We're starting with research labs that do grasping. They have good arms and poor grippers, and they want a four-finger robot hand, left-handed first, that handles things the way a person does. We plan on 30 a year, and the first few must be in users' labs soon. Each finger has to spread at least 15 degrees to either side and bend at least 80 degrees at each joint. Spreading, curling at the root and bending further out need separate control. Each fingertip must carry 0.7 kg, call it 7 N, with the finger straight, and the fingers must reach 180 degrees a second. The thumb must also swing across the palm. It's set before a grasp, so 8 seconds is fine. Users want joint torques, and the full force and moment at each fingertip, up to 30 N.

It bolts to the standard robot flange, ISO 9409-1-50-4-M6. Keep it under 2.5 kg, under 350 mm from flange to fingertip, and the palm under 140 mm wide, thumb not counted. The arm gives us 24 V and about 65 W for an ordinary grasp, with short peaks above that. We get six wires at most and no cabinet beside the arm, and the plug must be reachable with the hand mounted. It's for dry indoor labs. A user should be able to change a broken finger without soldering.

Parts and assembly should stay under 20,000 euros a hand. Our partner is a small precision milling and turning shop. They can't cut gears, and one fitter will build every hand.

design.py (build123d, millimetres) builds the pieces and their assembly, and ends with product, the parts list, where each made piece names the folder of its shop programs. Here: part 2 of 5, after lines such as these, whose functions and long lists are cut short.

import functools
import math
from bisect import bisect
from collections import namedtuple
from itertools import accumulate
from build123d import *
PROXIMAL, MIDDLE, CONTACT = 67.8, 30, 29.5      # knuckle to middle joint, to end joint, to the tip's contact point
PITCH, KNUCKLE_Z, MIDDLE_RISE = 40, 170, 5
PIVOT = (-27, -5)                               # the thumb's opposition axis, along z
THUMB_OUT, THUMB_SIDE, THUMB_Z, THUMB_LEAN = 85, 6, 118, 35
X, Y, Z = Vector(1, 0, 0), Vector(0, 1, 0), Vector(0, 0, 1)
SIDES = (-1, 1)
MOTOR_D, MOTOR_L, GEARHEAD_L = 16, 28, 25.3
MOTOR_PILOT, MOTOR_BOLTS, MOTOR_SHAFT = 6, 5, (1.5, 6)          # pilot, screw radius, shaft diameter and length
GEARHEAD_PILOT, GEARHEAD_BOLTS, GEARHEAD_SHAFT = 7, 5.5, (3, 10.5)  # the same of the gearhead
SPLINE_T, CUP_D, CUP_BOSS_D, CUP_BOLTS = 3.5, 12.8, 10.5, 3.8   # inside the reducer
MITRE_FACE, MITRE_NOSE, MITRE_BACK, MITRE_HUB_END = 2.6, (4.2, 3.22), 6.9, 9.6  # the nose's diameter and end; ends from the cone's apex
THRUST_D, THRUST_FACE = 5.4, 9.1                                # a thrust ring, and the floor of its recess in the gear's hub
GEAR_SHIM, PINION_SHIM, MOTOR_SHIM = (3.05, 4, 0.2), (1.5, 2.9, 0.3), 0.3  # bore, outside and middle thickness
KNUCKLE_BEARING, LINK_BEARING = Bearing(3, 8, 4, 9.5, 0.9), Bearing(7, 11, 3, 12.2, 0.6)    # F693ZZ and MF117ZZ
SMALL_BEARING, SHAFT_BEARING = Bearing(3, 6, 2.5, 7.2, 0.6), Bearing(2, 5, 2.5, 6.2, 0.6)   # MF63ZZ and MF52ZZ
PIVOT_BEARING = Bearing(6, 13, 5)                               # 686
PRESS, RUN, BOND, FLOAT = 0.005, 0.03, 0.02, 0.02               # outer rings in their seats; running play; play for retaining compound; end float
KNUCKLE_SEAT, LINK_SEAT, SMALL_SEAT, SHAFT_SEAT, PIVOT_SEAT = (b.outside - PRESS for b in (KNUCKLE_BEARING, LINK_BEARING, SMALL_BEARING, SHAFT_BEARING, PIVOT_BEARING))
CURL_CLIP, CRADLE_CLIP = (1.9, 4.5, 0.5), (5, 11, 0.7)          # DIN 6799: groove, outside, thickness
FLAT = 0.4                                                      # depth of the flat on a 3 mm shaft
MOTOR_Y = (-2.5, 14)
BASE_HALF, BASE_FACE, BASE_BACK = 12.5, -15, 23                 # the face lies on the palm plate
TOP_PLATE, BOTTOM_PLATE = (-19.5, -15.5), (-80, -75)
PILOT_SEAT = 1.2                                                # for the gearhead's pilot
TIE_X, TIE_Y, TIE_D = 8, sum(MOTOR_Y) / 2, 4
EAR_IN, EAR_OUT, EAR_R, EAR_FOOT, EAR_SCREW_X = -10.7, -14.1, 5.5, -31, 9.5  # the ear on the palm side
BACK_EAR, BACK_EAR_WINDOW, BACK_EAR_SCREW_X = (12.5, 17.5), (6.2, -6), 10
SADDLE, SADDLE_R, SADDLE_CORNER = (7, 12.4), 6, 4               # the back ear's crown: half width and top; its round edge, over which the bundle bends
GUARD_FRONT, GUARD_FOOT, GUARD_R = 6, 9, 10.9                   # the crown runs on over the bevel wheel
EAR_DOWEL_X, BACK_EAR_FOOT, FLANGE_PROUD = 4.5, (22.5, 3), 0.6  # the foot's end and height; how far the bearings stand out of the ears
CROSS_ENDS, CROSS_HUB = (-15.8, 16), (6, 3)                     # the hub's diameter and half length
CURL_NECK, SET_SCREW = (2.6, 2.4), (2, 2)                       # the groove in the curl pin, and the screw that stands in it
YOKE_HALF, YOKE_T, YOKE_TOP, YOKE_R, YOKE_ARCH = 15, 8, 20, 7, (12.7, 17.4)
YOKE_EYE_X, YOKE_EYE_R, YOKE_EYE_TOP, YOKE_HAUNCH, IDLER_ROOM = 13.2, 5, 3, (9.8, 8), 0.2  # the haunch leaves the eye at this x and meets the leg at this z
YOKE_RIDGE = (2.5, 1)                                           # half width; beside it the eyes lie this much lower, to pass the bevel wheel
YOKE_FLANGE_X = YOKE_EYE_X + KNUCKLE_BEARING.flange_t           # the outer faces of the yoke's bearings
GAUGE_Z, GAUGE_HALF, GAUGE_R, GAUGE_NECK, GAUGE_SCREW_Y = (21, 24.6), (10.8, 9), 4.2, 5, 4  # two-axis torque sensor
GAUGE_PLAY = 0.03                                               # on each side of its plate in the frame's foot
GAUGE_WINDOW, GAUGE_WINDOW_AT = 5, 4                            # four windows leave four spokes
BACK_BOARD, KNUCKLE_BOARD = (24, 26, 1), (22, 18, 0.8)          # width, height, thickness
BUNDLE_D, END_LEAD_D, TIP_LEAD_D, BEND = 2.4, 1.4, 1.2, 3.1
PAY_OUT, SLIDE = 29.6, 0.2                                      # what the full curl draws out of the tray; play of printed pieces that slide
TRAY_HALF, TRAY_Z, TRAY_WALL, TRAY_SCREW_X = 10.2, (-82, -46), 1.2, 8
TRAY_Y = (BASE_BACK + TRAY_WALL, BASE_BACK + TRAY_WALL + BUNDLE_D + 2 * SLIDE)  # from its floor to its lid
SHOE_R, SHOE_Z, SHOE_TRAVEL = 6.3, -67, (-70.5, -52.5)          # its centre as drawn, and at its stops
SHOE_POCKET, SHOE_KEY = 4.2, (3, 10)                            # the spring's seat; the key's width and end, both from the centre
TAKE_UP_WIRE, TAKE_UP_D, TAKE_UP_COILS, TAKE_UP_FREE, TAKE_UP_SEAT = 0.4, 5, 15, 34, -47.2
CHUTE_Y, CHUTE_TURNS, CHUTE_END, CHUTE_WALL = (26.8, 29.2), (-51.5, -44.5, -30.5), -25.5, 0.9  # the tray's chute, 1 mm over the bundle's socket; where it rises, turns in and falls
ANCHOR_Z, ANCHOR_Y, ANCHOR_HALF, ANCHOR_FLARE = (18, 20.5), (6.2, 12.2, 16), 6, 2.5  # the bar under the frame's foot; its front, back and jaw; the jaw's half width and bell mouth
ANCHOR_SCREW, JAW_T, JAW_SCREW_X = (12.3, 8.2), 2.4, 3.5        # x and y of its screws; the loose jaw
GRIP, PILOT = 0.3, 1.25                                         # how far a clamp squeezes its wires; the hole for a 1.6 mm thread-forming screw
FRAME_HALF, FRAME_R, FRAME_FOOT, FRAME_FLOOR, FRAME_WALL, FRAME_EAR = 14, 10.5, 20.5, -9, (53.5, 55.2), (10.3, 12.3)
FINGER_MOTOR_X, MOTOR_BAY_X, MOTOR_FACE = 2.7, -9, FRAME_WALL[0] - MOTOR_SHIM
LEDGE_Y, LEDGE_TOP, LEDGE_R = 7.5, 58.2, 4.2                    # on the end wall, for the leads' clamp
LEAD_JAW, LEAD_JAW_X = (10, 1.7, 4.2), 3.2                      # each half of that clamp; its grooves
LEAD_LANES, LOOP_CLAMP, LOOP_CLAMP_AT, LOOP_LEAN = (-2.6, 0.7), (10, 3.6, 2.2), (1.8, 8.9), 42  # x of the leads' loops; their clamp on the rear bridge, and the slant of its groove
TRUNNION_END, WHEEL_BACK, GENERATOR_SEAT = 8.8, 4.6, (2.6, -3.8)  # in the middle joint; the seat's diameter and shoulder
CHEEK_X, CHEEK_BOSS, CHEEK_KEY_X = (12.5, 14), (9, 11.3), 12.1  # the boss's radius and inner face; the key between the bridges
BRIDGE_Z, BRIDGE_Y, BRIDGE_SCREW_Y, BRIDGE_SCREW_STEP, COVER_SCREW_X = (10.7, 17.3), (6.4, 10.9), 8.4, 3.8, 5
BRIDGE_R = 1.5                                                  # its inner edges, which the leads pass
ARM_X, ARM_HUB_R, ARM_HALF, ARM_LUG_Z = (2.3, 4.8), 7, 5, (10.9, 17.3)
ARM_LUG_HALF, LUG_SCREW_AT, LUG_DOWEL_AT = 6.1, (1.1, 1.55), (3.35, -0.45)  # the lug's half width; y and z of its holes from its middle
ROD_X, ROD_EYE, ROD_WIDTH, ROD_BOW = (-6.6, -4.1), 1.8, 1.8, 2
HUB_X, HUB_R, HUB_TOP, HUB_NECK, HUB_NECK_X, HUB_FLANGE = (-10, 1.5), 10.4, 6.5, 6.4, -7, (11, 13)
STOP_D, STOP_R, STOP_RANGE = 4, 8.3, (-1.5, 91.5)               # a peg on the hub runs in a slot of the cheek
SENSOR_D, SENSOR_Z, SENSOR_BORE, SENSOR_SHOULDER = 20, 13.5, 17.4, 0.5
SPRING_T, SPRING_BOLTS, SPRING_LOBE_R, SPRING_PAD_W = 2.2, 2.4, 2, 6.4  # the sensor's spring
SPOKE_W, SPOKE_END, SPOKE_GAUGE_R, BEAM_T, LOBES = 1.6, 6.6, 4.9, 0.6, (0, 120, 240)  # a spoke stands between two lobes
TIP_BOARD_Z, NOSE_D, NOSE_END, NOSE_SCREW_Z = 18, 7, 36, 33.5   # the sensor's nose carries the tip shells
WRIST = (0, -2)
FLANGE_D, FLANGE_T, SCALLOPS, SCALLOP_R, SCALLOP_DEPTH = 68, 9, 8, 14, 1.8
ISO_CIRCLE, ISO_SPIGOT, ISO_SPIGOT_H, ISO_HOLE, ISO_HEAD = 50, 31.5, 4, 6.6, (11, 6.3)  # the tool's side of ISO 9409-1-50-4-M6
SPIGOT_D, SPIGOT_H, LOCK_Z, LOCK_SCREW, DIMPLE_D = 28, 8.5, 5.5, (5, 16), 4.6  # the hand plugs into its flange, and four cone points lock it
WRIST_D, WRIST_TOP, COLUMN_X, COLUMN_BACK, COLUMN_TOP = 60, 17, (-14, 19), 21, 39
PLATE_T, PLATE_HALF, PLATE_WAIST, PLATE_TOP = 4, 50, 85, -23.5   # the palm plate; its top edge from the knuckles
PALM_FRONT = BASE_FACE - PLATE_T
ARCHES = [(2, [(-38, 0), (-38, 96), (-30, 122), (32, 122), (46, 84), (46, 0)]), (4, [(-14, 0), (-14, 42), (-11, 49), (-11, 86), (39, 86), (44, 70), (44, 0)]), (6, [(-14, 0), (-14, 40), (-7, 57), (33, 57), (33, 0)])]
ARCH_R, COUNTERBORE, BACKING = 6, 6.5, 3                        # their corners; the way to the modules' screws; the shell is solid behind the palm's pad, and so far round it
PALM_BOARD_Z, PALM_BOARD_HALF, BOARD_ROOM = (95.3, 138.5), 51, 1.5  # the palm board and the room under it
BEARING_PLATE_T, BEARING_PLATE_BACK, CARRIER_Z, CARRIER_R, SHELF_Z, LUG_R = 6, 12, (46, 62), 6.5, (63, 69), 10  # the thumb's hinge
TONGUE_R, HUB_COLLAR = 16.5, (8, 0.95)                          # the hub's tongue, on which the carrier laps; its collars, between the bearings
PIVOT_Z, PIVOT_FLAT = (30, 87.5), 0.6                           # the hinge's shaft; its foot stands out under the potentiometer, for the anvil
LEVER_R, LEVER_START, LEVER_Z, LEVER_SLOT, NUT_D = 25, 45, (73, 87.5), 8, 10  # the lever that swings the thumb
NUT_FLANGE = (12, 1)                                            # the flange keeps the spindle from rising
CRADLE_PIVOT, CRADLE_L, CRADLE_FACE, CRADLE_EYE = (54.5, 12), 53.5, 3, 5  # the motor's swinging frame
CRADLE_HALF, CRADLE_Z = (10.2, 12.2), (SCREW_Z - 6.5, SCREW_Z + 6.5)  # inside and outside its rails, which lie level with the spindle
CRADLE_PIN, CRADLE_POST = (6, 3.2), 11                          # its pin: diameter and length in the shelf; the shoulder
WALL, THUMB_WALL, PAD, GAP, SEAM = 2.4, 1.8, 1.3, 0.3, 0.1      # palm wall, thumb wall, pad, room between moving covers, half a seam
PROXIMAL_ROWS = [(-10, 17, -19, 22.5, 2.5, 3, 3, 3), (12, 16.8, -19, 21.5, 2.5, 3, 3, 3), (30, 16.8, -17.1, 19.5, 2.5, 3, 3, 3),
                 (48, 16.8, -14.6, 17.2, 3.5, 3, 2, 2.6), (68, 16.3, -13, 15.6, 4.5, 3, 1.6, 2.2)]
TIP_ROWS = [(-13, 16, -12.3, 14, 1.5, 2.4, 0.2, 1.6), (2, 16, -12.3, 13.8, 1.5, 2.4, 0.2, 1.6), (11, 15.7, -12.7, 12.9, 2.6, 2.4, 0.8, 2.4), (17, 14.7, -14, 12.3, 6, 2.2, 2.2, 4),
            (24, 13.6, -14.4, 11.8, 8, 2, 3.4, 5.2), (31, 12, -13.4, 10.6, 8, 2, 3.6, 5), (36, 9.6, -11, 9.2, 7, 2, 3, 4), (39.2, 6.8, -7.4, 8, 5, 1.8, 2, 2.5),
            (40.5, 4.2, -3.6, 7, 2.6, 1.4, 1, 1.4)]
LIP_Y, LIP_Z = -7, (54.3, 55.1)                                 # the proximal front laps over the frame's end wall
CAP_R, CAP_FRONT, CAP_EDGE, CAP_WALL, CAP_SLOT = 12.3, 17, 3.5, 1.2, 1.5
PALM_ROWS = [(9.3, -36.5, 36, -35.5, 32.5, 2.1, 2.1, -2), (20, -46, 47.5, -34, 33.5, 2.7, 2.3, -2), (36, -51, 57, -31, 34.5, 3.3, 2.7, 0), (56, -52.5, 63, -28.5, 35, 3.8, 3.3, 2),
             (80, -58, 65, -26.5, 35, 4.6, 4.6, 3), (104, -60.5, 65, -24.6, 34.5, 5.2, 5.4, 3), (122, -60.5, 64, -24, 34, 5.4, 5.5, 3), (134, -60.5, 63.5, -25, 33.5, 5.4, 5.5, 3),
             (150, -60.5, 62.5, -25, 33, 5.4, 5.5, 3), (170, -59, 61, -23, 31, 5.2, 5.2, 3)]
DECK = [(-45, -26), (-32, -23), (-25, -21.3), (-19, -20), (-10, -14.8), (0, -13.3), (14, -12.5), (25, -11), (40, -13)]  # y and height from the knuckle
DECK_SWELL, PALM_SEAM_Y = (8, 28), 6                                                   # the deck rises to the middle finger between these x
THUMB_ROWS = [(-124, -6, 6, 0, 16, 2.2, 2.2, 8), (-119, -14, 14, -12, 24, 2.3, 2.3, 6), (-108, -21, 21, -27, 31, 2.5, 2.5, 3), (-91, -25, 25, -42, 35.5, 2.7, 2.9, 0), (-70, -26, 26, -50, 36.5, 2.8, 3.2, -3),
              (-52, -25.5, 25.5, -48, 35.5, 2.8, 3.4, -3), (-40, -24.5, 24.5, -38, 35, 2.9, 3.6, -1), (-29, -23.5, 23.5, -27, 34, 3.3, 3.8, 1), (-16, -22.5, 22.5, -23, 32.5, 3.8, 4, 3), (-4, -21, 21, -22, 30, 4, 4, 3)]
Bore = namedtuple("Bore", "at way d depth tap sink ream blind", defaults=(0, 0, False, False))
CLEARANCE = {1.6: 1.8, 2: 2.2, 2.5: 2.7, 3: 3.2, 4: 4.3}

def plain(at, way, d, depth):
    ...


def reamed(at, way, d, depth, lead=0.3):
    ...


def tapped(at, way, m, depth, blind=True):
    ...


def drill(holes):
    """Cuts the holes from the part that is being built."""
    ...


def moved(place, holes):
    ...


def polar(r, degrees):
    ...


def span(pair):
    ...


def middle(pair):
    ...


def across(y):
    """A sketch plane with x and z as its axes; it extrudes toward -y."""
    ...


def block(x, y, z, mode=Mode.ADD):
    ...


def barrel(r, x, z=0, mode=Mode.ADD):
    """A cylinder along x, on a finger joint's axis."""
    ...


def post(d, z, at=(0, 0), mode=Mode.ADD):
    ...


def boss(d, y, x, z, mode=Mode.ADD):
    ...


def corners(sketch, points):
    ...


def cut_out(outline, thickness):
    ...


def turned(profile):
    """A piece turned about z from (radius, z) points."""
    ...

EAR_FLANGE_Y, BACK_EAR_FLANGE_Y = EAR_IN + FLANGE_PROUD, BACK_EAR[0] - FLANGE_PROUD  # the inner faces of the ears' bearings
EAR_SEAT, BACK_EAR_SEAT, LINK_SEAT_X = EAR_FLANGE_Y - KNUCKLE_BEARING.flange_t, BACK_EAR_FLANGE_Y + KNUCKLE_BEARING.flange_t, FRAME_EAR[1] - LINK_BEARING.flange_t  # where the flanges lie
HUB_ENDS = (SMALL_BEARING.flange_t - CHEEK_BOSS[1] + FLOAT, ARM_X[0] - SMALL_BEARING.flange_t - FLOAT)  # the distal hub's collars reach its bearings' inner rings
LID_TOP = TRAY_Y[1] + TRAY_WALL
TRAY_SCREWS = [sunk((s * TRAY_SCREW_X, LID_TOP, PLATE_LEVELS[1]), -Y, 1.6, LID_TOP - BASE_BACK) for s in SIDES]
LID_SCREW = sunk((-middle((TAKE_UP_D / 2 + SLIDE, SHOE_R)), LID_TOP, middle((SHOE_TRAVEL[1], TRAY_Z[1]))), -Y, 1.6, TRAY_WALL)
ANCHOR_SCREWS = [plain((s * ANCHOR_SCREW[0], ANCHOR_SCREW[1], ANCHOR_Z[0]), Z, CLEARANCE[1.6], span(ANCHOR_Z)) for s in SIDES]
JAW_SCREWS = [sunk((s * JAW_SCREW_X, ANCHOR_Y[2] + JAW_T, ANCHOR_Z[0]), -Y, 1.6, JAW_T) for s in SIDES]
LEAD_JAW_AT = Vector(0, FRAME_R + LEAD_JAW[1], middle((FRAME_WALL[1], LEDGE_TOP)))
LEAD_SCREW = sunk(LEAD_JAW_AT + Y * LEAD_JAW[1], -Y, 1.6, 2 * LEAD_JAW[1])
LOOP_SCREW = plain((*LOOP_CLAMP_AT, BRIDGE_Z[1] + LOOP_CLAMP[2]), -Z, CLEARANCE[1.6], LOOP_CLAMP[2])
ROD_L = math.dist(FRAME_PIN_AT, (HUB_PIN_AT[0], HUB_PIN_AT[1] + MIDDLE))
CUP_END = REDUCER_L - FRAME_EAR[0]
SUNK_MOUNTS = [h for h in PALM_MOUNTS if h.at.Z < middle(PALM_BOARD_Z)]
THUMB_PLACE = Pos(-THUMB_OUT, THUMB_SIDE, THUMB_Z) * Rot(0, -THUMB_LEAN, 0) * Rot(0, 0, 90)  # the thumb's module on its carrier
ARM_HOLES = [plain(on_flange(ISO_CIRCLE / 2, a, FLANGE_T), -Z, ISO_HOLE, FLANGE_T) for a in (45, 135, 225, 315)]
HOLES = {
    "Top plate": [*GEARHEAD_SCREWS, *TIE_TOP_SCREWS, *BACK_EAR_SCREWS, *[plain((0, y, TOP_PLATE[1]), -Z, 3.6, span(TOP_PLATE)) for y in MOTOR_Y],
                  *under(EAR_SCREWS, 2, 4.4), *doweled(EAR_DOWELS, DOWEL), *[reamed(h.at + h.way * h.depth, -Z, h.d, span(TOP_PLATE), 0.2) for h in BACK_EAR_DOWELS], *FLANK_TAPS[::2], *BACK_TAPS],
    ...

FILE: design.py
# ================================================================ outer forms
def even(rows, count):
    """Rows at even steps, on curves that pass through the given ones and never overshoot them."""
    steps = [math.hypot(b[0] - a[0], max(abs(v - u) for u, v in zip(a[1:4], b[1:4]))) for a, b in zip(rows, rows[1:])]
    rates = [[(v - u) / h for u, v in zip(a, b)] for a, b, h in zip(rows, rows[1:], steps)]
    slopes = [rates[0], *([2 * p * q / (p + q) if p * q > 0 else 0 for p, q in zip(a, b)] for a, b in zip(rates, rates[1:])), rates[-1]]
    out = []
    for i in range(count):
        s, k = i * sum(steps) / (count - 1), 0
        while k < len(steps) - 1 and s > steps[k]:
            s, k = s - steps[k], k + 1
        t, h = s / steps[k], steps[k]
        out.append([(1 + 2 * t) * (1 - t) ** 2 * a + t * (1 - t) ** 2 * h * p + t * t * (3 - 2 * t) * b + t * t * (t - 1) * h * q
                    for a, b, p, q in zip(rows[k], rows[k + 1], slopes[k], slopes[k + 1])])
    return out


def crowned(z, half, front, back, r_front, r_back, crown_front, crown_back):
    """A finger's section: flat sides, a crowned front and back, round corners."""
    edges, sides = [], []
    for top, r, crown, way in ((front, r_front, crown_front, -1), (back, r_back, crown_back, 1)):
        big = (half ** 2 + crown ** 2) / (2 * crown)
        lean = math.asin((half - r) / (big - r))
        y = top - way * (big - (big - r) * math.cos(lean))
        corner = lambda side, a: (side * (half - r + r * math.sin(a)), y + way * r * math.cos(a), z)
        edges += [Edge.make_three_point_arc(corner(way, math.pi / 2), corner(way, (lean + math.pi / 2) / 2), corner(way, lean)),
                  Edge.make_three_point_arc(corner(way, lean), (0, top, z), corner(-way, lean)),
                  Edge.make_three_point_arc(corner(-way, lean), corner(-way, (lean + math.pi / 2) / 2), corner(-way, math.pi / 2))]
        sides.append(y)
    return Face(Wire([*edges[:3], Edge.make_line((half, sides[0], z), (half, sides[1], z)), *edges[3:], Edge.make_line((-half, sides[1], z), (-half, sides[0], z))]))


def oval(z, x0, x1, front, back, n_front, n_back, widest):
    """A palm's section: two half superellipses that meet on the widest line."""
    edges = []
    for high, n, way in ((front - widest, n_front, -1), (back - widest, n_back, 1)):
        turns = [k * math.pi / 200 for k in range(201)]
        fine = [Vector((x0 + x1) / 2 + way * (x1 - x0) / 2 * math.copysign(abs(math.cos(t)) ** (2 / n), math.cos(t)),
                       widest + high * (abs(math.sin(t)) ** (2 / n) if 0 < k < 200 else 0), z) for k, t in enumerate(turns)]
        run = [0, *accumulate((b - a).length for a, b in zip(fine, fine[1:]))]
        spots = [(bisect(run, s := run[-1] * k / 14) - 1, s) for k in range(1, 14)]
        points = [fine[0], *(fine[i] + (fine[i + 1] - fine[i]) * ((s - run[i]) / (run[i + 1] - run[i])) for i, s in spots), fine[-1]]
        edges.append(Edge.make_spline(points, [Vector(0, side * way * run[-1] / 14, 0) for side in (1, -1)], parameters=list(range(15)), scale=False))
    return Face(Wire(edges))


def lofted(section, rows, count):
    with BuildPart(mode=Mode.PRIVATE) as form:
        loft([section(*row) for row in even(rows, count)])
    return form.part


def inset(rows, wall, first=0.0, last=0.0):
    """Palm rows for the surface that lies one wall further in; the end rows move by first and last."""
    slope = lambda k, i: (rows[min(k + 1, len(rows) - 1)][i] - rows[max(k - 1, 0)][i]) / (rows[min(k + 1, len(rows) - 1)][0] - rows[max(k - 1, 0)][0])
    return [(r[0] + first * (k == 0) + last * (k == len(rows) - 1), *(r[i] + wall * min(math.hypot(1, slope(k, i)), 1.8) * (1 if i % 2 else -1) for i in range(1, 5)), *r[5:])
            for k, r in enumerate(rows)]


@functools.cache
def proximal_form(wall=0.0):
    return lofted(crowned, [(z + math.copysign(wall, z), w - wall, f + wall, b - wall, max(rf - wall, 1), max(rb - wall, 1), cf, cb) for z, w, f, b, rf, rb, cf, cb in PROXIMAL_ROWS], 7)


@functools.cache
def tip_form(wall=0.0):
    sunk = lambda z: z - wall * (1 if z < 0 else max(z - 24, 0) / 16.5)
    return lofted(crowned, [(sunk(z), w - wall * min(w / 12, 1), f + wall * min(w / 12, 1), b - wall, max(rf - wall * min(w / 12, 1), 1), max(rb - wall, 1), cf * 0.9 ** wall, cb * 0.9 ** wall)
                            for z, w, f, b, rf, rb, cf, cb in TIP_ROWS], 14)


@functools.cache
def palm_form(wall=0.0):
    return lofted(oval, inset(PALM_ROWS, wall, -wall / 2, wall) if wall else PALM_ROWS, 18)


@functools.cache
def thumb_form(wall=0.0):
    return lofted(oval, inset(THUMB_ROWS, wall, wall, wall) if wall else THUMB_ROWS, 20)


def deck_outline(plane, points, rise, floor):
    with BuildSketch(plane, mode=Mode.PRIVATE) as outline:
        with BuildLine():
            top = Spline(*[(y, z + rise) for y, z in points])
            Polyline(top @ 1, (points[-1][0], floor), (points[0][0], floor), top @ 0)
        make_face()
    return outline.sketch


@functools.cache
def under_deck(wall=0.0):
    """All that lies under the deck from which the three fingers rise; it swells under the middle one."""
    swell = lambda x: MIDDLE_RISE * (1 + math.cos(math.pi * min(max((abs(x) - DECK_SWELL[0]) / (DECK_SWELL[1] - DECK_SWELL[0]), 0), 1))) / 2
    with BuildPart(mode=Mode.PRIVATE) as room:
        loft([deck_outline(Plane.YZ.offset(x), DECK, KNUCKLE_Z + swell(x) - wall, -wall - 5) for x in range(-70, 71, 5)])
    return room.part


# ================================================================ base unit
def make_top_plate():
    with BuildPart() as plate:
        block((-BASE_HALF, BASE_HALF), (EAR_IN, BASE_BACK), TOP_PLATE)
        for y in MOTOR_Y:
            post(GEARHEAD_PILOT + 0.1, (TOP_PLATE[0], TOP_PLATE[0] + PILOT_SEAT), (0, y), Mode.SUBTRACT)
        drill(HOLES["Top plate"])
    return plate.part


def make_bottom_plate():
    with BuildPart() as plate:
        block((-BASE_HALF, BASE_HALF), (BASE_FACE, BASE_BACK), BOTTOM_PLATE)
        for y in MOTOR_Y:
            post(11, BOTTOM_PLATE, (0, y), Mode.SUBTRACT)
        drill(HOLES["Bottom plate"])
    return plate.part


TIE_L, TIE_THREAD = TOP_PLATE[0] - BOTTOM_PLATE[1], 6
HOLES["Tie rod"] = [tapped((0, 0, 0), Z, 2, TIE_THREAD), tapped((0, 0, TIE_L), -Z, 2, TIE_THREAD)]


def make_tie_rod():
    with BuildPart() as rod:
        post(TIE_D, (0, TIE_L))
        drill(HOLES["Tie rod"])
    return rod.part


def make_palm_ear():
    shoulder = TOP_PLATE[1] + 0.5
    with BuildPart() as ear:
        with BuildSketch(across(EAR_IN)) as outline:
            with BuildLine():
                side = Polyline((EAR_R, 0), (EAR_R, shoulder), (BASE_HALF, shoulder), (BASE_HALF, EAR_FOOT), (-BASE_HALF, EAR_FOOT), (-BASE_HALF, shoulder), (-EAR_R, shoulder), (-EAR_R, 0))
                ThreePointArc(side @ 1, (0, EAR_R), side @ 0)
            make_face()
            fillet(corners(outline, [(s * EAR_R, shoulder) for s in SIDES]), 3.2)
        extrude(amount=EAR_IN - BASE_FACE)
        block((-BASE_HALF, BASE_HALF), (BASE_FACE, EAR_OUT), (shoulder, EAR_R), Mode.SUBTRACT)
        boss(KNUCKLE_BEARING.flange_d + 0.2, (EAR_IN, EAR_SEAT), 0, 0, Mode.SUBTRACT)
        drill(HOLES["Palm ear"])
    return ear.part


def make_back_ear():
    """Its crown is the saddle of the knuckle's bundle, and keeps it off the bevel wheel."""
    (half, top), (heel, high), foot = BACK_EAR_WINDOW, BACK_EAR_FOOT, TOP_PLATE[1]
    with BuildPart() as ear:
        with BuildSketch(across(BACK_EAR[1])) as outline:
            side = [SADDLE, (BASE_HALF, foot + high), (BASE_HALF, foot), (half, foot), (half, top)]
            Polygon(*side, *[(-x, z) for x, z in side[::-1]], align=None)
            fillet(corners(outline, [(s * half, top) for s in SIDES]), 3.2)
            fillet(corners(outline, [(s * SADDLE[0], SADDLE[1]) for s in SIDES]), SADDLE_CORNER)
        extrude(amount=BACK_EAR[1] - GUARD_FRONT, dir=-Y)
        with BuildSketch(Plane.YZ) as side_face:
            Polygon((GUARD_FRONT, GUARD_FOOT), (BACK_EAR[0], GUARD_FOOT), (BACK_EAR[0], foot), (BACK_EAR[1], foot), (BACK_EAR[1], SADDLE[1]), (GUARD_FRONT, SADDLE[1]), align=None)
            fillet(corners(side_face, [(BACK_EAR[1], SADDLE[1])]), SADDLE_R)
        extrude(amount=BASE_HALF, both=True, mode=Mode.INTERSECT)
        boss(2 * GUARD_R, (GUARD_FRONT, BACK_EAR[0]), 0, 0, Mode.SUBTRACT)
        for side in SIDES:
            block((side * half, side * BASE_HALF), (BACK_EAR[1], heel), (foot, foot + high))
        boss(KNUCKLE_BEARING.flange_d + 0.2, (BACK_EAR[0], BACK_EAR_SEAT), 0, 0, Mode.SUBTRACT)
        drill(HOLES["Back ear"])
    return ear.part


def stepped_shaft(start, *steps, lead=0.3):
    """The profile of a shaft with chamfered ends. steps: each diameter, and where it ends."""
    ends = [start, *(z for _, z in steps)]
    (r0, z0), *between, (r1, z1) = [(d / 2, z) for (d, _), pair in zip(steps, zip(ends, ends[1:])) for z in pair]
    return [(0, z0), (r0 - lead, z0), (r0, z0 + lead), *between, (r1, z1 - lead), (r1 - lead, z1), (0, z1)]


def thrust_ring(length):
    """Its disc bears on a gear's hub, its collar, through a shim, on a bearing's inner ring."""
    bore, disc, collar = KNUCKLE_BEARING.bore / 2 + 0.05, THRUST_D / 2, 2.1
    return [(bore, 0), (disc, 0), (disc, length - 0.2), (collar, length - 0.2), (collar, length), (bore, length)]


NUT_FOOT, THRUST_AT = LEVER_Z[0] - 0.1, THRUST_FACE + FLOAT
WAVE_SHOULDER, WAVE_END, WAVE_COLLAR = TRUNNION_END - SHAFT_BEARING.flange_t - 0.05, FRAME_EAR[0] - 0.1, FINGER_MOTOR_X + WHEEL_BACK + GEAR_SHIM[2]  # the shaft passes between the frame's ears
CURL_GROOVE = (-YOKE_FLANGE_X - FLOAT - CURL_CLIP[2] - 0.04, -YOKE_FLANGE_X - FLOAT)
POST_Z = [z - SHELF_Z[1] for z in (CRADLE_Z[0] - 0.05, CRADLE_Z[1] + 0.05, CRADLE_Z[1] + 0.05 + CRADLE_CLIP[2] + 0.04)]  # the cradle pin's shoulder and groove

PROFILES = {  # of the turned pieces: radius, z
    "Cross shaft": stepped_shaft(CROSS_ENDS[0], (KNUCKLE_BEARING.bore, -CROSS_HUB[1]), CROSS_HUB, (KNUCKLE_BEARING.bore, CROSS_ENDS[1])),
    "Curl pin": stepped_shaft(-YOKE_HALF - 0.25, (KNUCKLE_BEARING.bore, CURL_GROOVE[0]), (CURL_CLIP[0], CURL_GROOVE[1]), (KNUCKLE_BEARING.bore, -CURL_NECK[1] / 2),
                              (CURL_NECK[0], CURL_NECK[1] / 2), (KNUCKLE_BEARING.bore, YOKE_FLANGE_X), (4.2, YOKE_HALF), lead=0.2),
    "Wave shaft": stepped_shaft(-WAVE_END, (SHAFT_BEARING.bore, -WAVE_SHOULDER), (GENERATOR_SEAT[0] - BOND, GENERATOR_SEAT[1]), (3 - BOND, WAVE_COLLAR), (3.8, WAVE_SHOULDER - 0.2),
                                (GENERATOR_SEAT[0], WAVE_SHOULDER), (SHAFT_BEARING.bore, WAVE_END), lead=0.2),
    "Thrust washer": thrust_ring(-EAR_FLANGE_Y - GEAR_SHIM[2] - THRUST_AT), "Thrust sleeve": thrust_ring(BACK_EAR_FLANGE_Y - GEAR_SHIM[2] - THRUST_AT),
    "Sensor cap": [(SENSOR_BORE / 2, SENSOR_Z + 0.1), (SENSOR_D / 2, SENSOR_Z + 0.1), (SENSOR_D / 2, CONTACT - 1.5), (SENSOR_D / 2 - 1.5, CONTACT), (NOSE_D / 2, CONTACT), (NOSE_D / 2, NOSE_END - 0.5),
                   (NOSE_D / 2 - 0.5, NOSE_END), (0, NOSE_END), (0, CONTACT - 2), (SENSOR_BORE / 2 - SENSOR_SHOULDER, CONTACT - 2), (SENSOR_BORE / 2 - SENSOR_SHOULDER, TIP_BOARD_Z), (SENSOR_BORE / 2, TIP_BOARD_Z)],
    "Pivot shaft": stepped_shaft(PIVOT_Z[0], (PIVOT_BEARING.bore, PIVOT_Z[1]), lead=0.5),
    "Thumb nut": [(0, NUT_FOOT - NUT_FLANGE[1]), (NUT_FLANGE[0] / 2, NUT_FOOT - NUT_FLANGE[1]), (NUT_FLANGE[0] / 2, NUT_FOOT), (NUT_D / 2 - 0.025, NUT_FOOT), (NUT_D / 2 - 0.025, LEVER_Z[1] - 0.5),
                  (NUT_D / 2 - 0.5, LEVER_Z[1]), (0, LEVER_Z[1])],
    "Cradle pin": stepped_shaft(-CRADLE_PIN[1], (CRADLE_PIN[0] - BOND, 0), (CRADLE_POST, POST_Z[0]), (CRADLE_PIN[0] - RUN, POST_Z[1]), (CRADLE_CLIP[0], POST_Z[2]), (CRADLE_PIN[0] - RUN, POST_Z[2] + 1.2)),
}


def make_cross_shaft():
    """The spread axis, drawn along z; a set screw holds the curl pin in its hub, against which the four gears' noses stop on their shims."""
    with BuildPart() as shaft:
        add(turned(PROFILES["Cross shaft"]))
        drill(HOLES["Cross shaft"])
    return shaft.part


def make_curl_pin():
    """Its head and a clip take the yoke's thrust from the bearings' inner rings; the groove keeps the set screw's mark off the ground shank."""
    return turned(PROFILES["Curl pin"])


def make_thrust_washer():
    return turned(PROFILES["Thrust washer"])


def make_thrust_sleeve():
    return turned(PROFILES["Thrust sleeve"])


def make_yoke():
    """The U that rides on the curl pin, with the four-spoked torque sensor on its crown."""
    eye, (arch_x, arch_z), (haunch_x, haunch_z) = YOKE_EYE_R, YOKE_ARCH, YOKE_HAUNCH
    with BuildPart() as yoke:
        for half_width, drop in ((YOKE_RIDGE[0], 0), (eye, YOKE_RIDGE[1])):
            with BuildSketch(Plane.XZ) as outline:
                top, knee = eye + 0.3 - drop, haunch_z - drop
                leg = lambda inner: [(arch_x, arch_z), (arch_x, knee), (haunch_x, top), (inner, top), (inner, -eye), (YOKE_EYE_X, -eye), (YOKE_EYE_X, eye), (YOKE_HALF, eye + 2), (YOKE_HALF, YOKE_TOP)]
                Polygon(*leg(MITRE_BACK), *[(-x, z) for x, z in leg(MITRE_BACK + IDLER_ROOM)[::-1]], align=None)
                for x, z, r in ((YOKE_HALF, YOKE_TOP, YOKE_R), (arch_x, arch_z, CAP_EDGE + 0.5), (arch_x, knee, 1.6), (haunch_x, top, 1.6)):
                    fillet(corners(outline, [(s * x, z) for s in SIDES]), r)
            extrude(amount=half_width, both=True)
        with BuildSketch(Plane.YZ):
            Circle(eye - 0.001)
            Rectangle(2 * eye - 0.002, YOKE_EYE_TOP, align=(Align.CENTER, Align.MIN))
            Rectangle(YOKE_T, YOKE_TOP, align=(Align.CENTER, Align.MIN))
        extrude(amount=YOKE_HALF + 1, both=True, mode=Mode.INTERSECT)
        post(GAUGE_NECK, (YOKE_TOP, GAUGE_Z[0]))
        with BuildSketch(Plane.XY.offset(GAUGE_Z[0])):
            RectangleRounded(2 * (GAUGE_HALF[0] - GAUGE_PLAY), 2 * GAUGE_HALF[1] - 0.1, GAUGE_R)
            with GridLocations(2 * GAUGE_WINDOW_AT, 2 * GAUGE_WINDOW_AT, 2, 2):
                RectangleRounded(GAUGE_WINDOW, GAUGE_WINDOW, 1.6, mode=Mode.SUBTRACT)
        extrude(amount=span(GAUGE_Z))
        drill(HOLES["Yoke"])
    return yoke.part


# ================================================================ finger unit
def make_proximal_frame():
    """A channel for the motor, its end wall with a ledge for the leads' clamp, and the two ears of the middle joint."""
    with BuildPart() as frame:
        with BuildSketch(Plane.YZ):
            with BuildLine():
                side = Polyline((FRAME_R, PROXIMAL), (FRAME_R, FRAME_FOOT), (-FRAME_R, FRAME_FOOT), (-FRAME_R, PROXIMAL))
                ThreePointArc(side @ 1, (0, PROXIMAL + FRAME_R), side @ 0)
            make_face()
        extrude(amount=FRAME_HALF, both=True)
        for x, floor in (((-FRAME_HALF, -FRAME_EAR[1]), FRAME_WALL[1]), ((-FRAME_EAR[0], FRAME_EAR[0]), LEDGE_TOP), ((FRAME_EAR[1], FRAME_HALF), FRAME_WALL[1])):
            block(x, (-FRAME_R - 1, FRAME_R + 1), (floor, PROXIMAL + FRAME_R + 1), Mode.SUBTRACT)
        for back, floor in ((LEDGE_Y, FRAME_WALL[1]), (LIP_Y + GAP, LIP_Z[0])):
            with BuildSketch(Plane.XY.offset(floor)):
                with Locations((0, back - 20)):
                    RectangleRounded(2 * FRAME_EAR[0], 40, LEDGE_R)
            extrude(amount=LEDGE_TOP - floor, mode=Mode.SUBTRACT)
        for left, end in ((-GAUGE_HALF[0], GAUGE_Z[1]), (MOTOR_BAY_X, FRAME_WALL[0])):
            with BuildSketch(Plane.XY.offset(FRAME_FOOT)):
                with Locations((middle((left, GAUGE_HALF[0])), FRAME_FLOOR + 20)):
                    RectangleRounded(GAUGE_HALF[0] - left, 40, GAUGE_R)
            extrude(amount=end - FRAME_FOOT, mode=Mode.SUBTRACT)
        for side in SIDES:
            barrel(LINK_BEARING.flange_d / 2 + 0.1, (side * LINK_SEAT_X, side * FRAME_EAR[1]), PROXIMAL, Mode.SUBTRACT)
        drill(HOLES["Proximal frame"])
    return frame.part


def motor_shim_outline():
    with BuildSketch(mode=Mode.PRIVATE) as outline:
        Circle(MOTOR_D / 2 - 0.5)
        Circle(MOTOR_PILOT / 2 + 0.1, mode=Mode.SUBTRACT)
        with GridLocations(0, 2 * MOTOR_BOLTS, 1, 2):
            Circle(CLEARANCE[1.6] / 2, mode=Mode.SUBTRACT)
    return outline.sketch


def make_motor_shim():
    """Sets the finger pinion, which stops on the motor's shaft; cut from 0.05 to 0.5 thick."""
    return cut_out(motor_shim_outline(), MOTOR_SHIM)


def make_wave_shaft():
    """The bevel wheel stops on a shim at its collar, the wave generator on its shoulder; one flat drives both."""
    with BuildPart() as shaft:
        add(turned(PROFILES["Wave shaft"]))
        block((1.5 - FLAT, 2), (-2, 2), (-WAVE_END, WAVE_COLLAR), Mode.SUBTRACT)
    return shaft.part


def make_drive_arm():
    """Takes the flexspline's torque to the middle link; the gauges sit on its waist."""
    with BuildPart() as arm:
        with BuildSketch(Plane.YZ.offset(ARM_X[0])) as outline:
            Circle(ARM_HUB_R)
            with Locations((0, MIDDLE / 2)):
                SlotCenterToCenter(MIDDLE, 2 * ARM_HALF, rotation=90)
            fillet(corners(outline, [(s * ARM_HALF, ARM_HALF) for s in SIDES]), 4)
        extrude(amount=span(ARM_X))
        block((ARM_X[1], CHEEK_KEY_X), (-ARM_LUG_HALF, ARM_LUG_HALF), ARM_LUG_Z)
        barrel(CUP_BOSS_D / 2 + PRESS, (ARM_X[0], CUP_END), mode=Mode.SUBTRACT)
        drill(HOLES["Drive arm"])
    return arm.part


TRUNNION_LEAD = 0.3


def cheek(side, name):
    """Its trunnion turns in the ear's bearing, and holds the wave shaft's; the bridges stop on its key."""
    r, shoulder = LINK_BEARING.bore / 2, FRAME_EAR[1] + FLOAT
    with BuildPart(mode=Mode.PRIVATE) as plate:
        with BuildSketch(Plane.YZ.offset(side * CHEEK_X[0])):
            with Locations((0, MIDDLE / 2)):
                SlotCenterToCenter(MIDDLE, 2 * FRAME_R, rotation=90)
        extrude(amount=side * span(CHEEK_X))
        barrel(CHEEK_BOSS[0], (side * CHEEK_BOSS[1], side * CHEEK_X[0]), MIDDLE)
        block((side * CHEEK_KEY_X, side * CHEEK_X[0]), (0.01 - BRIDGE_Y[0], BRIDGE_Y[0] - 0.01), ARM_LUG_Z)
        add(turned([(0, TRUNNION_END), (r - TRUNNION_LEAD, TRUNNION_END), (r, TRUNNION_END + TRUNNION_LEAD), (r, shoulder), (r + 0.5, shoulder), (r + 0.5, CHEEK_X[0]), (0, CHEEK_X[0])]), rotation=(0, side * 90, 0))
        drill(HOLES[name])
    return plate.part


def make_bearing_cheek():
    """The slot in its boss is the stop of the end joint and, through the rod, of the middle joint."""
    with BuildPart() as plate:
        add(cheek(-1, "Bearing cheek"))
        with BuildSketch(Plane.YZ.offset(-CHEEK_X[0]).shift_origin((-CHEEK_X[0], 0, MIDDLE))):
            SlotArc(Edge.make_three_point_arc(*[polar(STOP_R, a) for a in (STOP_RANGE[0], middle(STOP_RANGE), STOP_RANGE[1])]), STOP_D + 0.1)
        extrude(amount=CHEEK_X[0] - CHEEK_BOSS[1], mode=Mode.SUBTRACT)
    return plate.part


def make_sensor_cheek():
    return cheek(1, "Sensor cheek")


def make_bridge():
    with BuildPart() as bridge:
        block((-CHEEK_X[0], CHEEK_X[0]), (-BRIDGE_Y[1], -BRIDGE_Y[0]), BRIDGE_Z)
        fillet(bridge.edges().filter_by(Axis.X).group_by(Axis.Y)[-1], BRIDGE_R)
        drill(HOLES["Bridge"])
    return bridge.part


def rod_outline():
    with BuildSketch(mode=Mode.PRIVATE) as outline:
        SlotArc(Edge.make_three_point_arc((0, 0), (-ROD_BOW, ROD_L / 2), (0, ROD_L)), ROD_WIDTH)
        with Locations((0, 0), (0, ROD_L)):
            Circle(ROD_EYE)
    return outline.sketch


def make_coupling_rod():
    """Crosses the middle link, bowed to pass the flexspline."""
    with BuildPart() as rod:
        extrude(rod_outline(), amount=span(ROD_X), dir=Z)
        drill(HOLES["Coupling rod"])
    return rod.part


ROD_SLOT, ROD_SLOT_END = (ROD_X[0] - 0.1, ROD_X[1] + 0.1), 1


def spring_hub():
    with BuildSketch(mode=Mode.PRIVATE) as outline:
        RegularPolygon(SPRING_BOLTS, len(LOBES))
        offset(amount=SPRING_LOBE_R)
    return outline.sketch


def make_distal_hub():
    """The forked hub of the end joint with its stop peg, the neck, and the flange for the tip sensor."""
    with BuildPart() as hub:
        with BuildSketch(Plane.YZ.offset(HUB_X[0])):
            Circle(HUB_R)
            with Locations((0, HUB_TOP + HUB_R / 2)):
                Rectangle(2 * HUB_R, HUB_R, mode=Mode.SUBTRACT)
        extrude(amount=span(HUB_X))
        with BuildSketch(Plane.YZ.offset(HUB_NECK_X)):
            waist = (HUB_TOP, HUB_FLANGE[0])
            with Locations((0, middle(waist))):
                Rectangle(HUB_NECK + span(waist) - 0.2, span(waist))
                with GridLocations(HUB_NECK + span(waist), 0, 2, 1):
                    Circle(span(waist) / 2, mode=Mode.SUBTRACT)
        extrude(amount=HUB_X[1] - HUB_NECK_X)
        post(SENSOR_D, HUB_FLANGE)
        extrude(Plane.XY.offset(HUB_FLANGE[1]) * spring_hub(), amount=SENSOR_Z - HUB_FLANGE[1], dir=Z)
        barrel(SMALL_BEARING.bore / 2 + 0.45, HUB_ENDS)
        with Locations((0, STOP_R, 0)):
            barrel(STOP_D / 2, (0.2 - CHEEK_X[0], HUB_X[0]))
        block(ROD_SLOT, (-HUB_R, HUB_R), (-HUB_R - 1, ROD_SLOT_END), Mode.SUBTRACT)
        drill(HOLES["Distal hub"])
    return hub.part


def make_spring_body():
    """The six-axis sensor's spring: three gauged spokes, each ending on a thin beam between two of the pads that carry the cap.
    30 N strain the gauges by about 0.02 %, 600 N mm by 0.07 to 0.12 %, at a quarter of the yield stress. Its windows have round corners"""
    with BuildSketch() as windows:
        RegularPolygon(SPOKE_END, 6, major_radius=False, rotation=30)
        add(spring_hub(), mode=Mode.SUBTRACT)
        with PolarLocations(SPOKE_END, len(LOBES), 60):
            Rectangle(2 * SPOKE_END, SPOKE_W, mode=Mode.SUBTRACT)
        fillet([v for v in windows.vertices() if abs(math.hypot(v.X, v.Y) - math.hypot(SPRING_BOLTS + SPRING_LOBE_R / 2, SPRING_LOBE_R * math.sin(math.pi / 3))) > 0.01], 0.8)
    with BuildPart() as body:
        post(SENSOR_BORE - 0.04, (SENSOR_Z, TIP_BOARD_Z))
        with BuildSketch(Plane.XY.offset(SENSOR_Z + SPRING_T)):
            Circle(SENSOR_BORE)
            with PolarLocations(SPOKE_END + 2, len(LOBES)):
                Rectangle(4, SPRING_PAD_W, mode=Mode.SUBTRACT)
        extrude(amount=TIP_BOARD_Z, mode=Mode.SUBTRACT)
        with BuildSketch(Plane.XY.offset(SENSOR_Z)):
            add(windows.sketch)
            with PolarLocations(SPOKE_END + BEAM_T + 1, len(LOBES), 60):
                Rectangle(2, SENSOR_BORE)
        extrude(amount=SPRING_T, mode=Mode.SUBTRACT)
        drill(HOLES["Spring body"])
    return body.part


def make_sensor_cap():
    with BuildPart() as cap:
        add(turned(PROFILES["Sensor cap"]))
        drill(HOLES["Sensor cap"])
    return cap.part


# ================================================================ cable guides and clamps
LEG_X, LEG_Y, CHUTE_FLOOR, WAY_HALF = SHOE_R + BUNDLE_D / 2, middle(TRAY_Y), CHUTE_Y[0] + 0.8, BUNDLE_D / 2 + SLIDE
CHUTE_X = LEG_X - WAY_HALF - CHUTE_WALL  # its inner side, where it leaves the tray


def tray_outline():
    with BuildSketch(mode=Mode.PRIVATE) as outline:
        with Locations((0, middle(TRAY_Z))):
            RectangleRounded(2 * TRAY_HALF, span(TRAY_Z), 1)
    return outline.sketch


def key_slot():
    """In floor and lid: a slot for the shoe's key, and a bore that guides the spring over its whole length. Their ends are the key's lower stop and the spring's seat."""
    block([s * (SHOE_KEY[0] / 2 + SLIDE) for s in SIDES], (BASE_BACK, LID_TOP), (SHOE_TRAVEL[0] - SHOE_KEY[1], TAKE_UP_SEAT), Mode.SUBTRACT)
    post(TAKE_UP_D + 2 * SLIDE, (SHOE_TRAVEL[0] - SHOE_POCKET, TAKE_UP_SEAT), (0, LEG_Y), Mode.SUBTRACT)


def chute_band(half):
    """The way from the loop's moving leg to the middle of the knuckle, in x and z."""
    with BuildSketch(mode=Mode.PRIVATE) as band:
        with BuildLine():
            FilletPolyline((LEG_X, SHOE_TRAVEL[1]), (LEG_X, CHUTE_TURNS[1]), (0, CHUTE_TURNS[2]), (0, CHUTE_END), radius=LEG_X)
        trace(line_width=2 * half)
    return across(CHUTE_Y[1]) * band.sketch


def make_cable_tray():
    """Holds the loop of the knuckle's bundle. One leg is clamped in its groove; the other runs out through the chute, whose keel stands on the back board."""
    (floor, top), (rise, turn, fall), keel = TRAY_Y, CHUTE_TURNS, WAY_HALF + CHUTE_WALL
    with BuildPart() as channel:
        extrude(chute_band(WAY_HALF), amount=CHUTE_Y[1] - floor, dir=-Y)
        with BuildSketch(Plane.YZ) as ramp:
            bends = [(floor, rise), (CHUTE_FLOOR, turn), (CHUTE_FLOOR, fall)]
            Polygon((floor, TRAY_Z[0]), (CHUTE_Y[1], TRAY_Z[0]), (CHUTE_Y[1], 0), (CHUTE_FLOOR + fall / 3.5, 0), *bends[::-1], align=None)
            fillet(corners(ramp, bends), SHOE_R)
        extrude(amount=TRAY_HALF, both=True, mode=Mode.INTERSECT)
    with BuildPart() as tray:
        extrude(across(top) * tray_outline(), amount=top - BASE_BACK, dir=-Y)
        block((CHUTE_X, TRAY_HALF), (BASE_BACK, CHUTE_Y[1]), (rise, turn + 1))
        extrude(chute_band(keel), amount=span(CHUTE_Y), dir=-Y)
        with BuildSketch(Plane.XY.offset(fall)):
            side = [(keel / 2, BASE_BACK + BACK_BOARD[2]), (keel, BASE_BACK + BACK_BOARD[2] + keel / 2), (keel, CHUTE_FLOOR)]
            Polygon(*side, *[(-x, y) for x, y in side[::-1]], align=None)
        extrude(amount=CHUTE_END - fall)
        block((CHUTE_X, TRAY_HALF), (top, CHUTE_Y[1]), (TRAY_Z[0], rise), Mode.SUBTRACT)
        with BuildSketch(across(top)):
            with Locations((0, SHOE_TRAVEL[0])):
                Circle(LEG_X + WAY_HALF)
                Rectangle(2 * (LEG_X + WAY_HALF), span(SHOE_TRAVEL), align=(Align.CENTER, Align.MIN))
                Rectangle(TAKE_UP_D + 3 * SLIDE, TAKE_UP_SEAT - SHOE_TRAVEL[0], align=(Align.CENTER, Align.MIN))
        extrude(amount=span(TRAY_Y), dir=-Y, mode=Mode.SUBTRACT)
        block((-LEG_X - BUNDLE_D / 2, -SHOE_R), (top - BUNDLE_D + GRIP, top), (SHOE_TRAVEL[1], TRAY_Z[1]), Mode.SUBTRACT)
        add(channel.part, mode=Mode.SUBTRACT)
        key_slot()
        drill([*[plain(h.at, h.way, h.d, h.depth) for h in TRAY_SCREWS], plain(LID_SCREW.at, -Y, PILOT, LID_TOP - BASE_BACK)])
    return tray.part


def make_tray_lid():
    """Its upper screw clamps the loop's fixed leg."""
    with BuildPart() as lid:
        extrude(across(LID_TOP) * tray_outline(), amount=TRAY_WALL, dir=-Y)
        block((CHUTE_X - SLIDE, TRAY_HALF), (TRAY_Y[1], LID_TOP), (CHUTE_TURNS[0] - SLIDE, TRAY_Z[1]), Mode.SUBTRACT)
        chamfer(lid.edges().filter_by(Axis.X).group_by(Axis.X)[-1].sort_by(Axis.Y)[0], TRAY_WALL / 3)
        key_slot()
        drill([*TRAY_SCREWS, LID_SCREW])
    return lid.part


def make_cable_shoe():
    """The spring pushes it into the loop, and so draws the bundle back as the finger opens. The origin is its centre."""
    half, pocket = span(TRAY_Y) / 2, TAKE_UP_D / 2 + SLIDE
    with BuildPart() as shoe:
        boss(2 * SHOE_R, (SLIDE - half, half - SLIDE), 0, 0)
        split(bisect_by=Plane.XY, keep=Keep.BOTTOM)
        block((-pocket, pocket), (-half, half), (-SHOE_POCKET, 0), Mode.SUBTRACT)
        for side in SIDES:
            block([s * SHOE_KEY[0] / 2 for s in SIDES], (side * (half - SLIDE), side * (half + TRAY_WALL)), (-SHOE_KEY[1], -SHOE_POCKET))
    return shoe.part


TAKE_UP_L = TAKE_UP_SEAT - SHOE_Z + SHOE_POCKET


def make_takeup_spring():
    return ring(TAKE_UP_D - 2 * TAKE_UP_WIRE, TAKE_UP_D, TAKE_UP_L)


def jaw(y):
    """One side of the bundle's clamp on the finger; the groove opens in a bell mouth toward the knuckle."""
    r, (grip, top) = (BUNDLE_D - GRIP) / 2, ANCHOR_Z
    block((-ANCHOR_HALF, ANCHOR_HALF), y, (grip - ANCHOR_FLARE, top))
    with BuildSketch(across(ANCHOR_Y[2])) as groove:
        with Locations((0, grip - ANCHOR_FLARE)):
            Rectangle(BUNDLE_D, top - grip + ANCHOR_FLARE, align=Align.MIN)
        with Locations((r + SADDLE_R, grip)):
            Circle(SADDLE_R, mode=Mode.SUBTRACT)
            Rectangle(2 * SADDLE_R, top, align=(Align.CENTER, Align.MIN), mode=Mode.SUBTRACT)
    revolve(groove.sketch, Axis((0, ANCHOR_Y[2], 0), Z), mode=Mode.SUBTRACT)


def make_bundle_anchor():
    """A bar across the back of the frame's foot; the torque sensor passes in front of it."""
    front, back, face = ANCHOR_Y
    with BuildPart() as anchor:
        with BuildSketch(Plane.XY.offset(ANCHOR_Z[0])):
            with Locations((0, middle((front, back)))):
                Rectangle(2 * (FRAME_HALF - SEAM), back - front)
            RectangleRounded(2 * (GAUGE_HALF[0] + SLIDE), 2 * (GAUGE_HALF[1] + SLIDE), GAUGE_R, mode=Mode.SUBTRACT)
        extrude(amount=span(ANCHOR_Z))
        jaw((FRAME_R, face))
        drill([*ANCHOR_SCREWS, *[plain(h.at, -Y, PILOT, JAW_T + face - FRAME_R) for h in JAW_SCREWS]])
    return anchor.part


def make_bundle_clamp():
    with BuildPart() as clamp:
        jaw((ANCHOR_Y[2], ANCHOR_Y[2] + JAW_T))
        drill(JAW_SCREWS)
    return clamp.part


def make_lead_clamp():
    """Two of these, face to face, grip both leads behind their plugs. The origin is the middle of that face."""
    (_, thick, high), d = LEAD_JAW, TIP_LEAD_D - GRIP / 2
    with BuildPart() as clamp:
        Box(*LEAD_JAW, align=(Align.CENTER, Align.MIN, Align.CENTER))
        drill([*moved(Pos(-LEAD_JAW_AT), [LEAD_SCREW]), *[Bore(Vector(s * LEAD_JAW_X, 0, t * high / 2), Z * -t, d, high / 2, sink=d + thick / 2) for s in SIDES for t in SIDES]])
    return clamp.part


LOOP_WAY, LOOP_GRIP, LOOP_HOLD = CLEARANCE[1.6] + 2 * END_LEAD_D + 2 * SLIDE, END_LEAD_D - GRIP, 4.2  # width, depth and length of the loop clamp's groove


def make_loop_clamp():
    """Holds both leads on the rear bridge, one on each side of its screw, so that the loops pull on no solder joint."""
    with BuildPart() as clamp:
        with Locations((*LOOP_CLAMP_AT, BRIDGE_Z[1])):
            Box(*LOOP_CLAMP, align=(Align.CENTER, Align.CENTER, Align.MIN))
            Box(2 * LOOP_CLAMP[0], LOOP_HOLD, 4 * LOOP_CLAMP[2], rotation=(0, 0, -LOOP_LEAN), mode=Mode.INTERSECT)
            Box(LOOP_WAY, 2 * LOOP_HOLD, 2 * LOOP_GRIP, rotation=(0, 0, -LOOP_LEAN), mode=Mode.SUBTRACT)
        drill([LOOP_SCREW])
    return clamp.part


# ================================================================ wrist, palm and thumb drive
SPIGOT_LEAD, SEAT_DEPTH = 0.5, SPIGOT_H + 0.3


def make_wrist_flange():
    with BuildPart() as flange:
        with BuildSketch():
            with Locations(WRIST):
                Circle(FLANGE_D / 2)
                with PolarLocations(FLANGE_D / 2 + SCALLOP_R - SCALLOP_DEPTH, SCALLOPS, start_angle=180 / SCALLOPS):
                    Circle(SCALLOP_R, mode=Mode.SUBTRACT)
        extrude(amount=FLANGE_T)
        add(Pos(*WRIST) * turned(stepped_shaft(-ISO_SPIGOT_H, (ISO_SPIGOT - BOND, 1), lead=SPIGOT_LEAD)))
        drill([reamed((*WRIST, FLANGE_T), -Z, SPIGOT_D, SEAT_DEPTH, SPIGOT_LEAD)])
        for h in ARM_HOLES:
            post(ISO_HEAD[0], (FLANGE_T - ISO_HEAD[1], FLANGE_T), (h.at.X, h.at.Y), Mode.SUBTRACT)
        drill(HOLES["Wrist flange"])
    return flange.part


def make_wrist_block():
    """A spigot, a round foot, and the column that carries the palm plate and the socket."""
    with BuildPart() as wrist:
        add(Pos(*WRIST) * turned(stepped_shaft(FLANGE_T - SPIGOT_H, (SPIGOT_D - RUN, WRIST_TOP), lead=SPIGOT_LEAD)))
        post(WRIST_D, (FLANGE_T, WRIST_TOP), WRIST)
        with BuildSketch(Plane.XY.offset(WRIST_TOP)):
            with Locations((middle(COLUMN_X), middle((BASE_FACE, COLUMN_BACK)))):
                Rectangle(span(COLUMN_X), COLUMN_BACK - BASE_FACE)
        extrude(amount=COLUMN_TOP - WRIST_TOP)
        drill(HOLES["Wrist block"])
    return wrist.part


def plate_outline():
    top, (left, right) = KNUCKLE_Z + PLATE_TOP, COLUMN_X
    crest = [(PITCH - 11, top), (PITCH / 2 + 1, top + 2.8), (11, top + MIDDLE_RISE)]
    with BuildSketch(mode=Mode.PRIVATE) as outline:
        Polygon((left, WRIST_TOP), (right, WRIST_TOP), (right, 34), (PLATE_HALF - 3, SHELF_Z[0] - 3), (PLATE_HALF, PLATE_WAIST), (PLATE_HALF, top), *crest, *[(-x, z) for x, z in crest[::-1]],
                (-PLATE_HALF, top), (-PLATE_HALF, PLATE_WAIST + 3), (left, PLATE_WAIST + 3), align=None)
        fillet(corners(outline, [(left, PLATE_WAIST), (right, 34)]), 6)
    return outline.sketch


def arch_outline(points, play=0.0):
    with BuildSketch(mode=Mode.PRIVATE) as outline:
        Polygon(*points[::-1], align=None)
        fillet(corners(outline, points[1:-1]), ARCH_R)
        add(plate_outline(), mode=Mode.INTERSECT)
        if play:
            offset(amount=play)
    return across(PALM_FRONT) * outline.sketch


def make_palm_plate():
    """Its arches take the fingers' moment to the wrist."""
    with BuildPart() as plate:
        extrude(across(BASE_FACE) * plate_outline(), amount=PLATE_T, dir=-Y)
        for high, points in ARCHES:
            extrude(arch_outline(points), amount=high, dir=-Y)
        for h in SUNK_MOUNTS:
            boss(COUNTERBORE, (PALM_FRONT - ARCHES[0][0], PALM_FRONT), h.at.X, h.at.Z, Mode.SUBTRACT)
        with BuildSketch(across(BASE_FACE)):  # room under the palm board
            with Locations((0, middle(PALM_BOARD_Z))):
                RectangleRounded(2 * PLATE_HALF - 8, span(PALM_BOARD_Z) - 20, 5)
        extrude(amount=BOARD_ROOM, mode=Mode.SUBTRACT)
        drill(HOLES["Palm plate"])
    return plate.part


def make_bearing_plate():
    top = COLUMN_TOP + BEARING_PLATE_T
    with BuildPart() as plate:
        with BuildSketch(Plane.XY.offset(COLUMN_TOP)) as outline:
            with BuildLine():
                side = Polyline((PIVOT[0], PIVOT[1] - LUG_R + 0.2), (COLUMN_X[1], PIVOT[1] - LUG_R + 0.2), (COLUMN_X[1], BEARING_PLATE_BACK), (COLUMN_X[0], BEARING_PLATE_BACK), (PIVOT[0], PIVOT[1] + LUG_R - 0.2))
                ThreePointArc(side @ 1, (PIVOT[0] - LUG_R + 0.2, PIVOT[1]), side @ 0)
            make_face()
        extrude(amount=BEARING_PLATE_T)
        post(PIVOT_SEAT, (top - PIVOT_BEARING.width, top), PIVOT, Mode.SUBTRACT)
        drill(HOLES["Bearing plate"])
    return plate.part


SHELF_WINDOW = ((16, 0), (40, 14))  # middle and size; the host cable rises through it

def make_drive_shelf():
    right, back = CRADLE_PIVOT[0] + CRADLE_POST / 2, CRADLE_PIVOT[1] + CRADLE_POST / 2
    with BuildPart() as shelf:
        with BuildSketch(Plane.XY.offset(SHELF_Z[0])) as outline:
            Polygon((PIVOT[0] - LUG_R - 2, BASE_FACE), (PLATE_HALF - 5, BASE_FACE), (right, 6), (right, back), (PIVOT[0] - LUG_R - 2, back - 6), align=None)
            fillet(corners(outline, [(PIVOT[0] - LUG_R, BASE_FACE)]), LUG_R)
            fillet(corners(outline, [(right, back), (PIVOT[0] - LUG_R, back - 6)]), 5)
            with Locations(SHELF_WINDOW[0]):
                RectangleRounded(*SHELF_WINDOW[1], 5, mode=Mode.SUBTRACT)
        extrude(amount=span(SHELF_Z), dir=Z)
        post(PIVOT_SEAT, (SHELF_Z[0], SHELF_Z[0] + PIVOT_BEARING.width), PIVOT, Mode.SUBTRACT)
        drill(HOLES["Drive shelf"])
    return shelf.part


def make_thumb_hub():
    with BuildPart() as hub:
        with BuildSketch(Plane.XY.offset(CARRIER_Z[0])) as outline:
            Circle(CARRIER_R)
            Rectangle(TONGUE_R, CARRIER_R, align=(Align.MAX, Align.MIN))
            fillet(corners(outline, [(-CARRIER_R, 0)]), 2.1)
        extrude(amount=span(CARRIER_Z))
        post(HUB_COLLAR[0], (CARRIER_Z[0] - HUB_COLLAR[1], CARRIER_Z[1] + HUB_COLLAR[1]))
        drill(HOLES["Thumb hub"])
    return hub.part


def make_thumb_carrier():
    """The leaning plate that takes the thumb's module; its root laps on the hub's tongue."""
    lean = math.radians(THUMB_LEAN)
    face = lambda y, z: (-THUMB_OUT - y / math.cos(lean) - (z - THUMB_Z) * math.tan(lean), z)  # where the module's plane y is z high
    end = lambda y: (lambda p: (p.X, p.Z))((THUMB_PLACE * Pos(0, y, PLATE_TOP)).position)
    far, root = THUMB_SIDE + BASE_HALF, -CARRIER_R - 1.3
    with BuildPart() as carrier:
        with BuildSketch(across(far)) as outline:
            knee = face(PALM_FRONT, CARRIER_Z[1])
            heel = face(BASE_FACE, CARRIER_Z[0] + 4)
            Polygon((root, CARRIER_Z[0]), (root, CARRIER_Z[1]), knee, end(PALM_FRONT), end(BASE_FACE), heel, (heel[0], CARRIER_Z[0]), align=None)
            fillet(corners(outline, [knee, heel]), 4.5)
        extrude(amount=2 * BASE_HALF, dir=-Y)
        block((-TONGUE_R - 0.05, 0), (0, far), CARRIER_Z, Mode.SUBTRACT)
        drill(HOLES["Thumb carrier"])
    return carrier.part


def make_pivot_shaft():
    """Pinned to the hub and the lever; its flat turns the potentiometer."""
    with BuildPart() as shaft:
        add(turned(PROFILES["Pivot shaft"]))
        block((-3, 3), (-4, PIVOT_FLAT - PIVOT_BEARING.bore / 2), (PIVOT_Z[0], COLUMN_TOP), Mode.SUBTRACT)
        drill(HOLES["Pivot shaft"])
    return shaft.part


LEVER_SLOT_START = 8
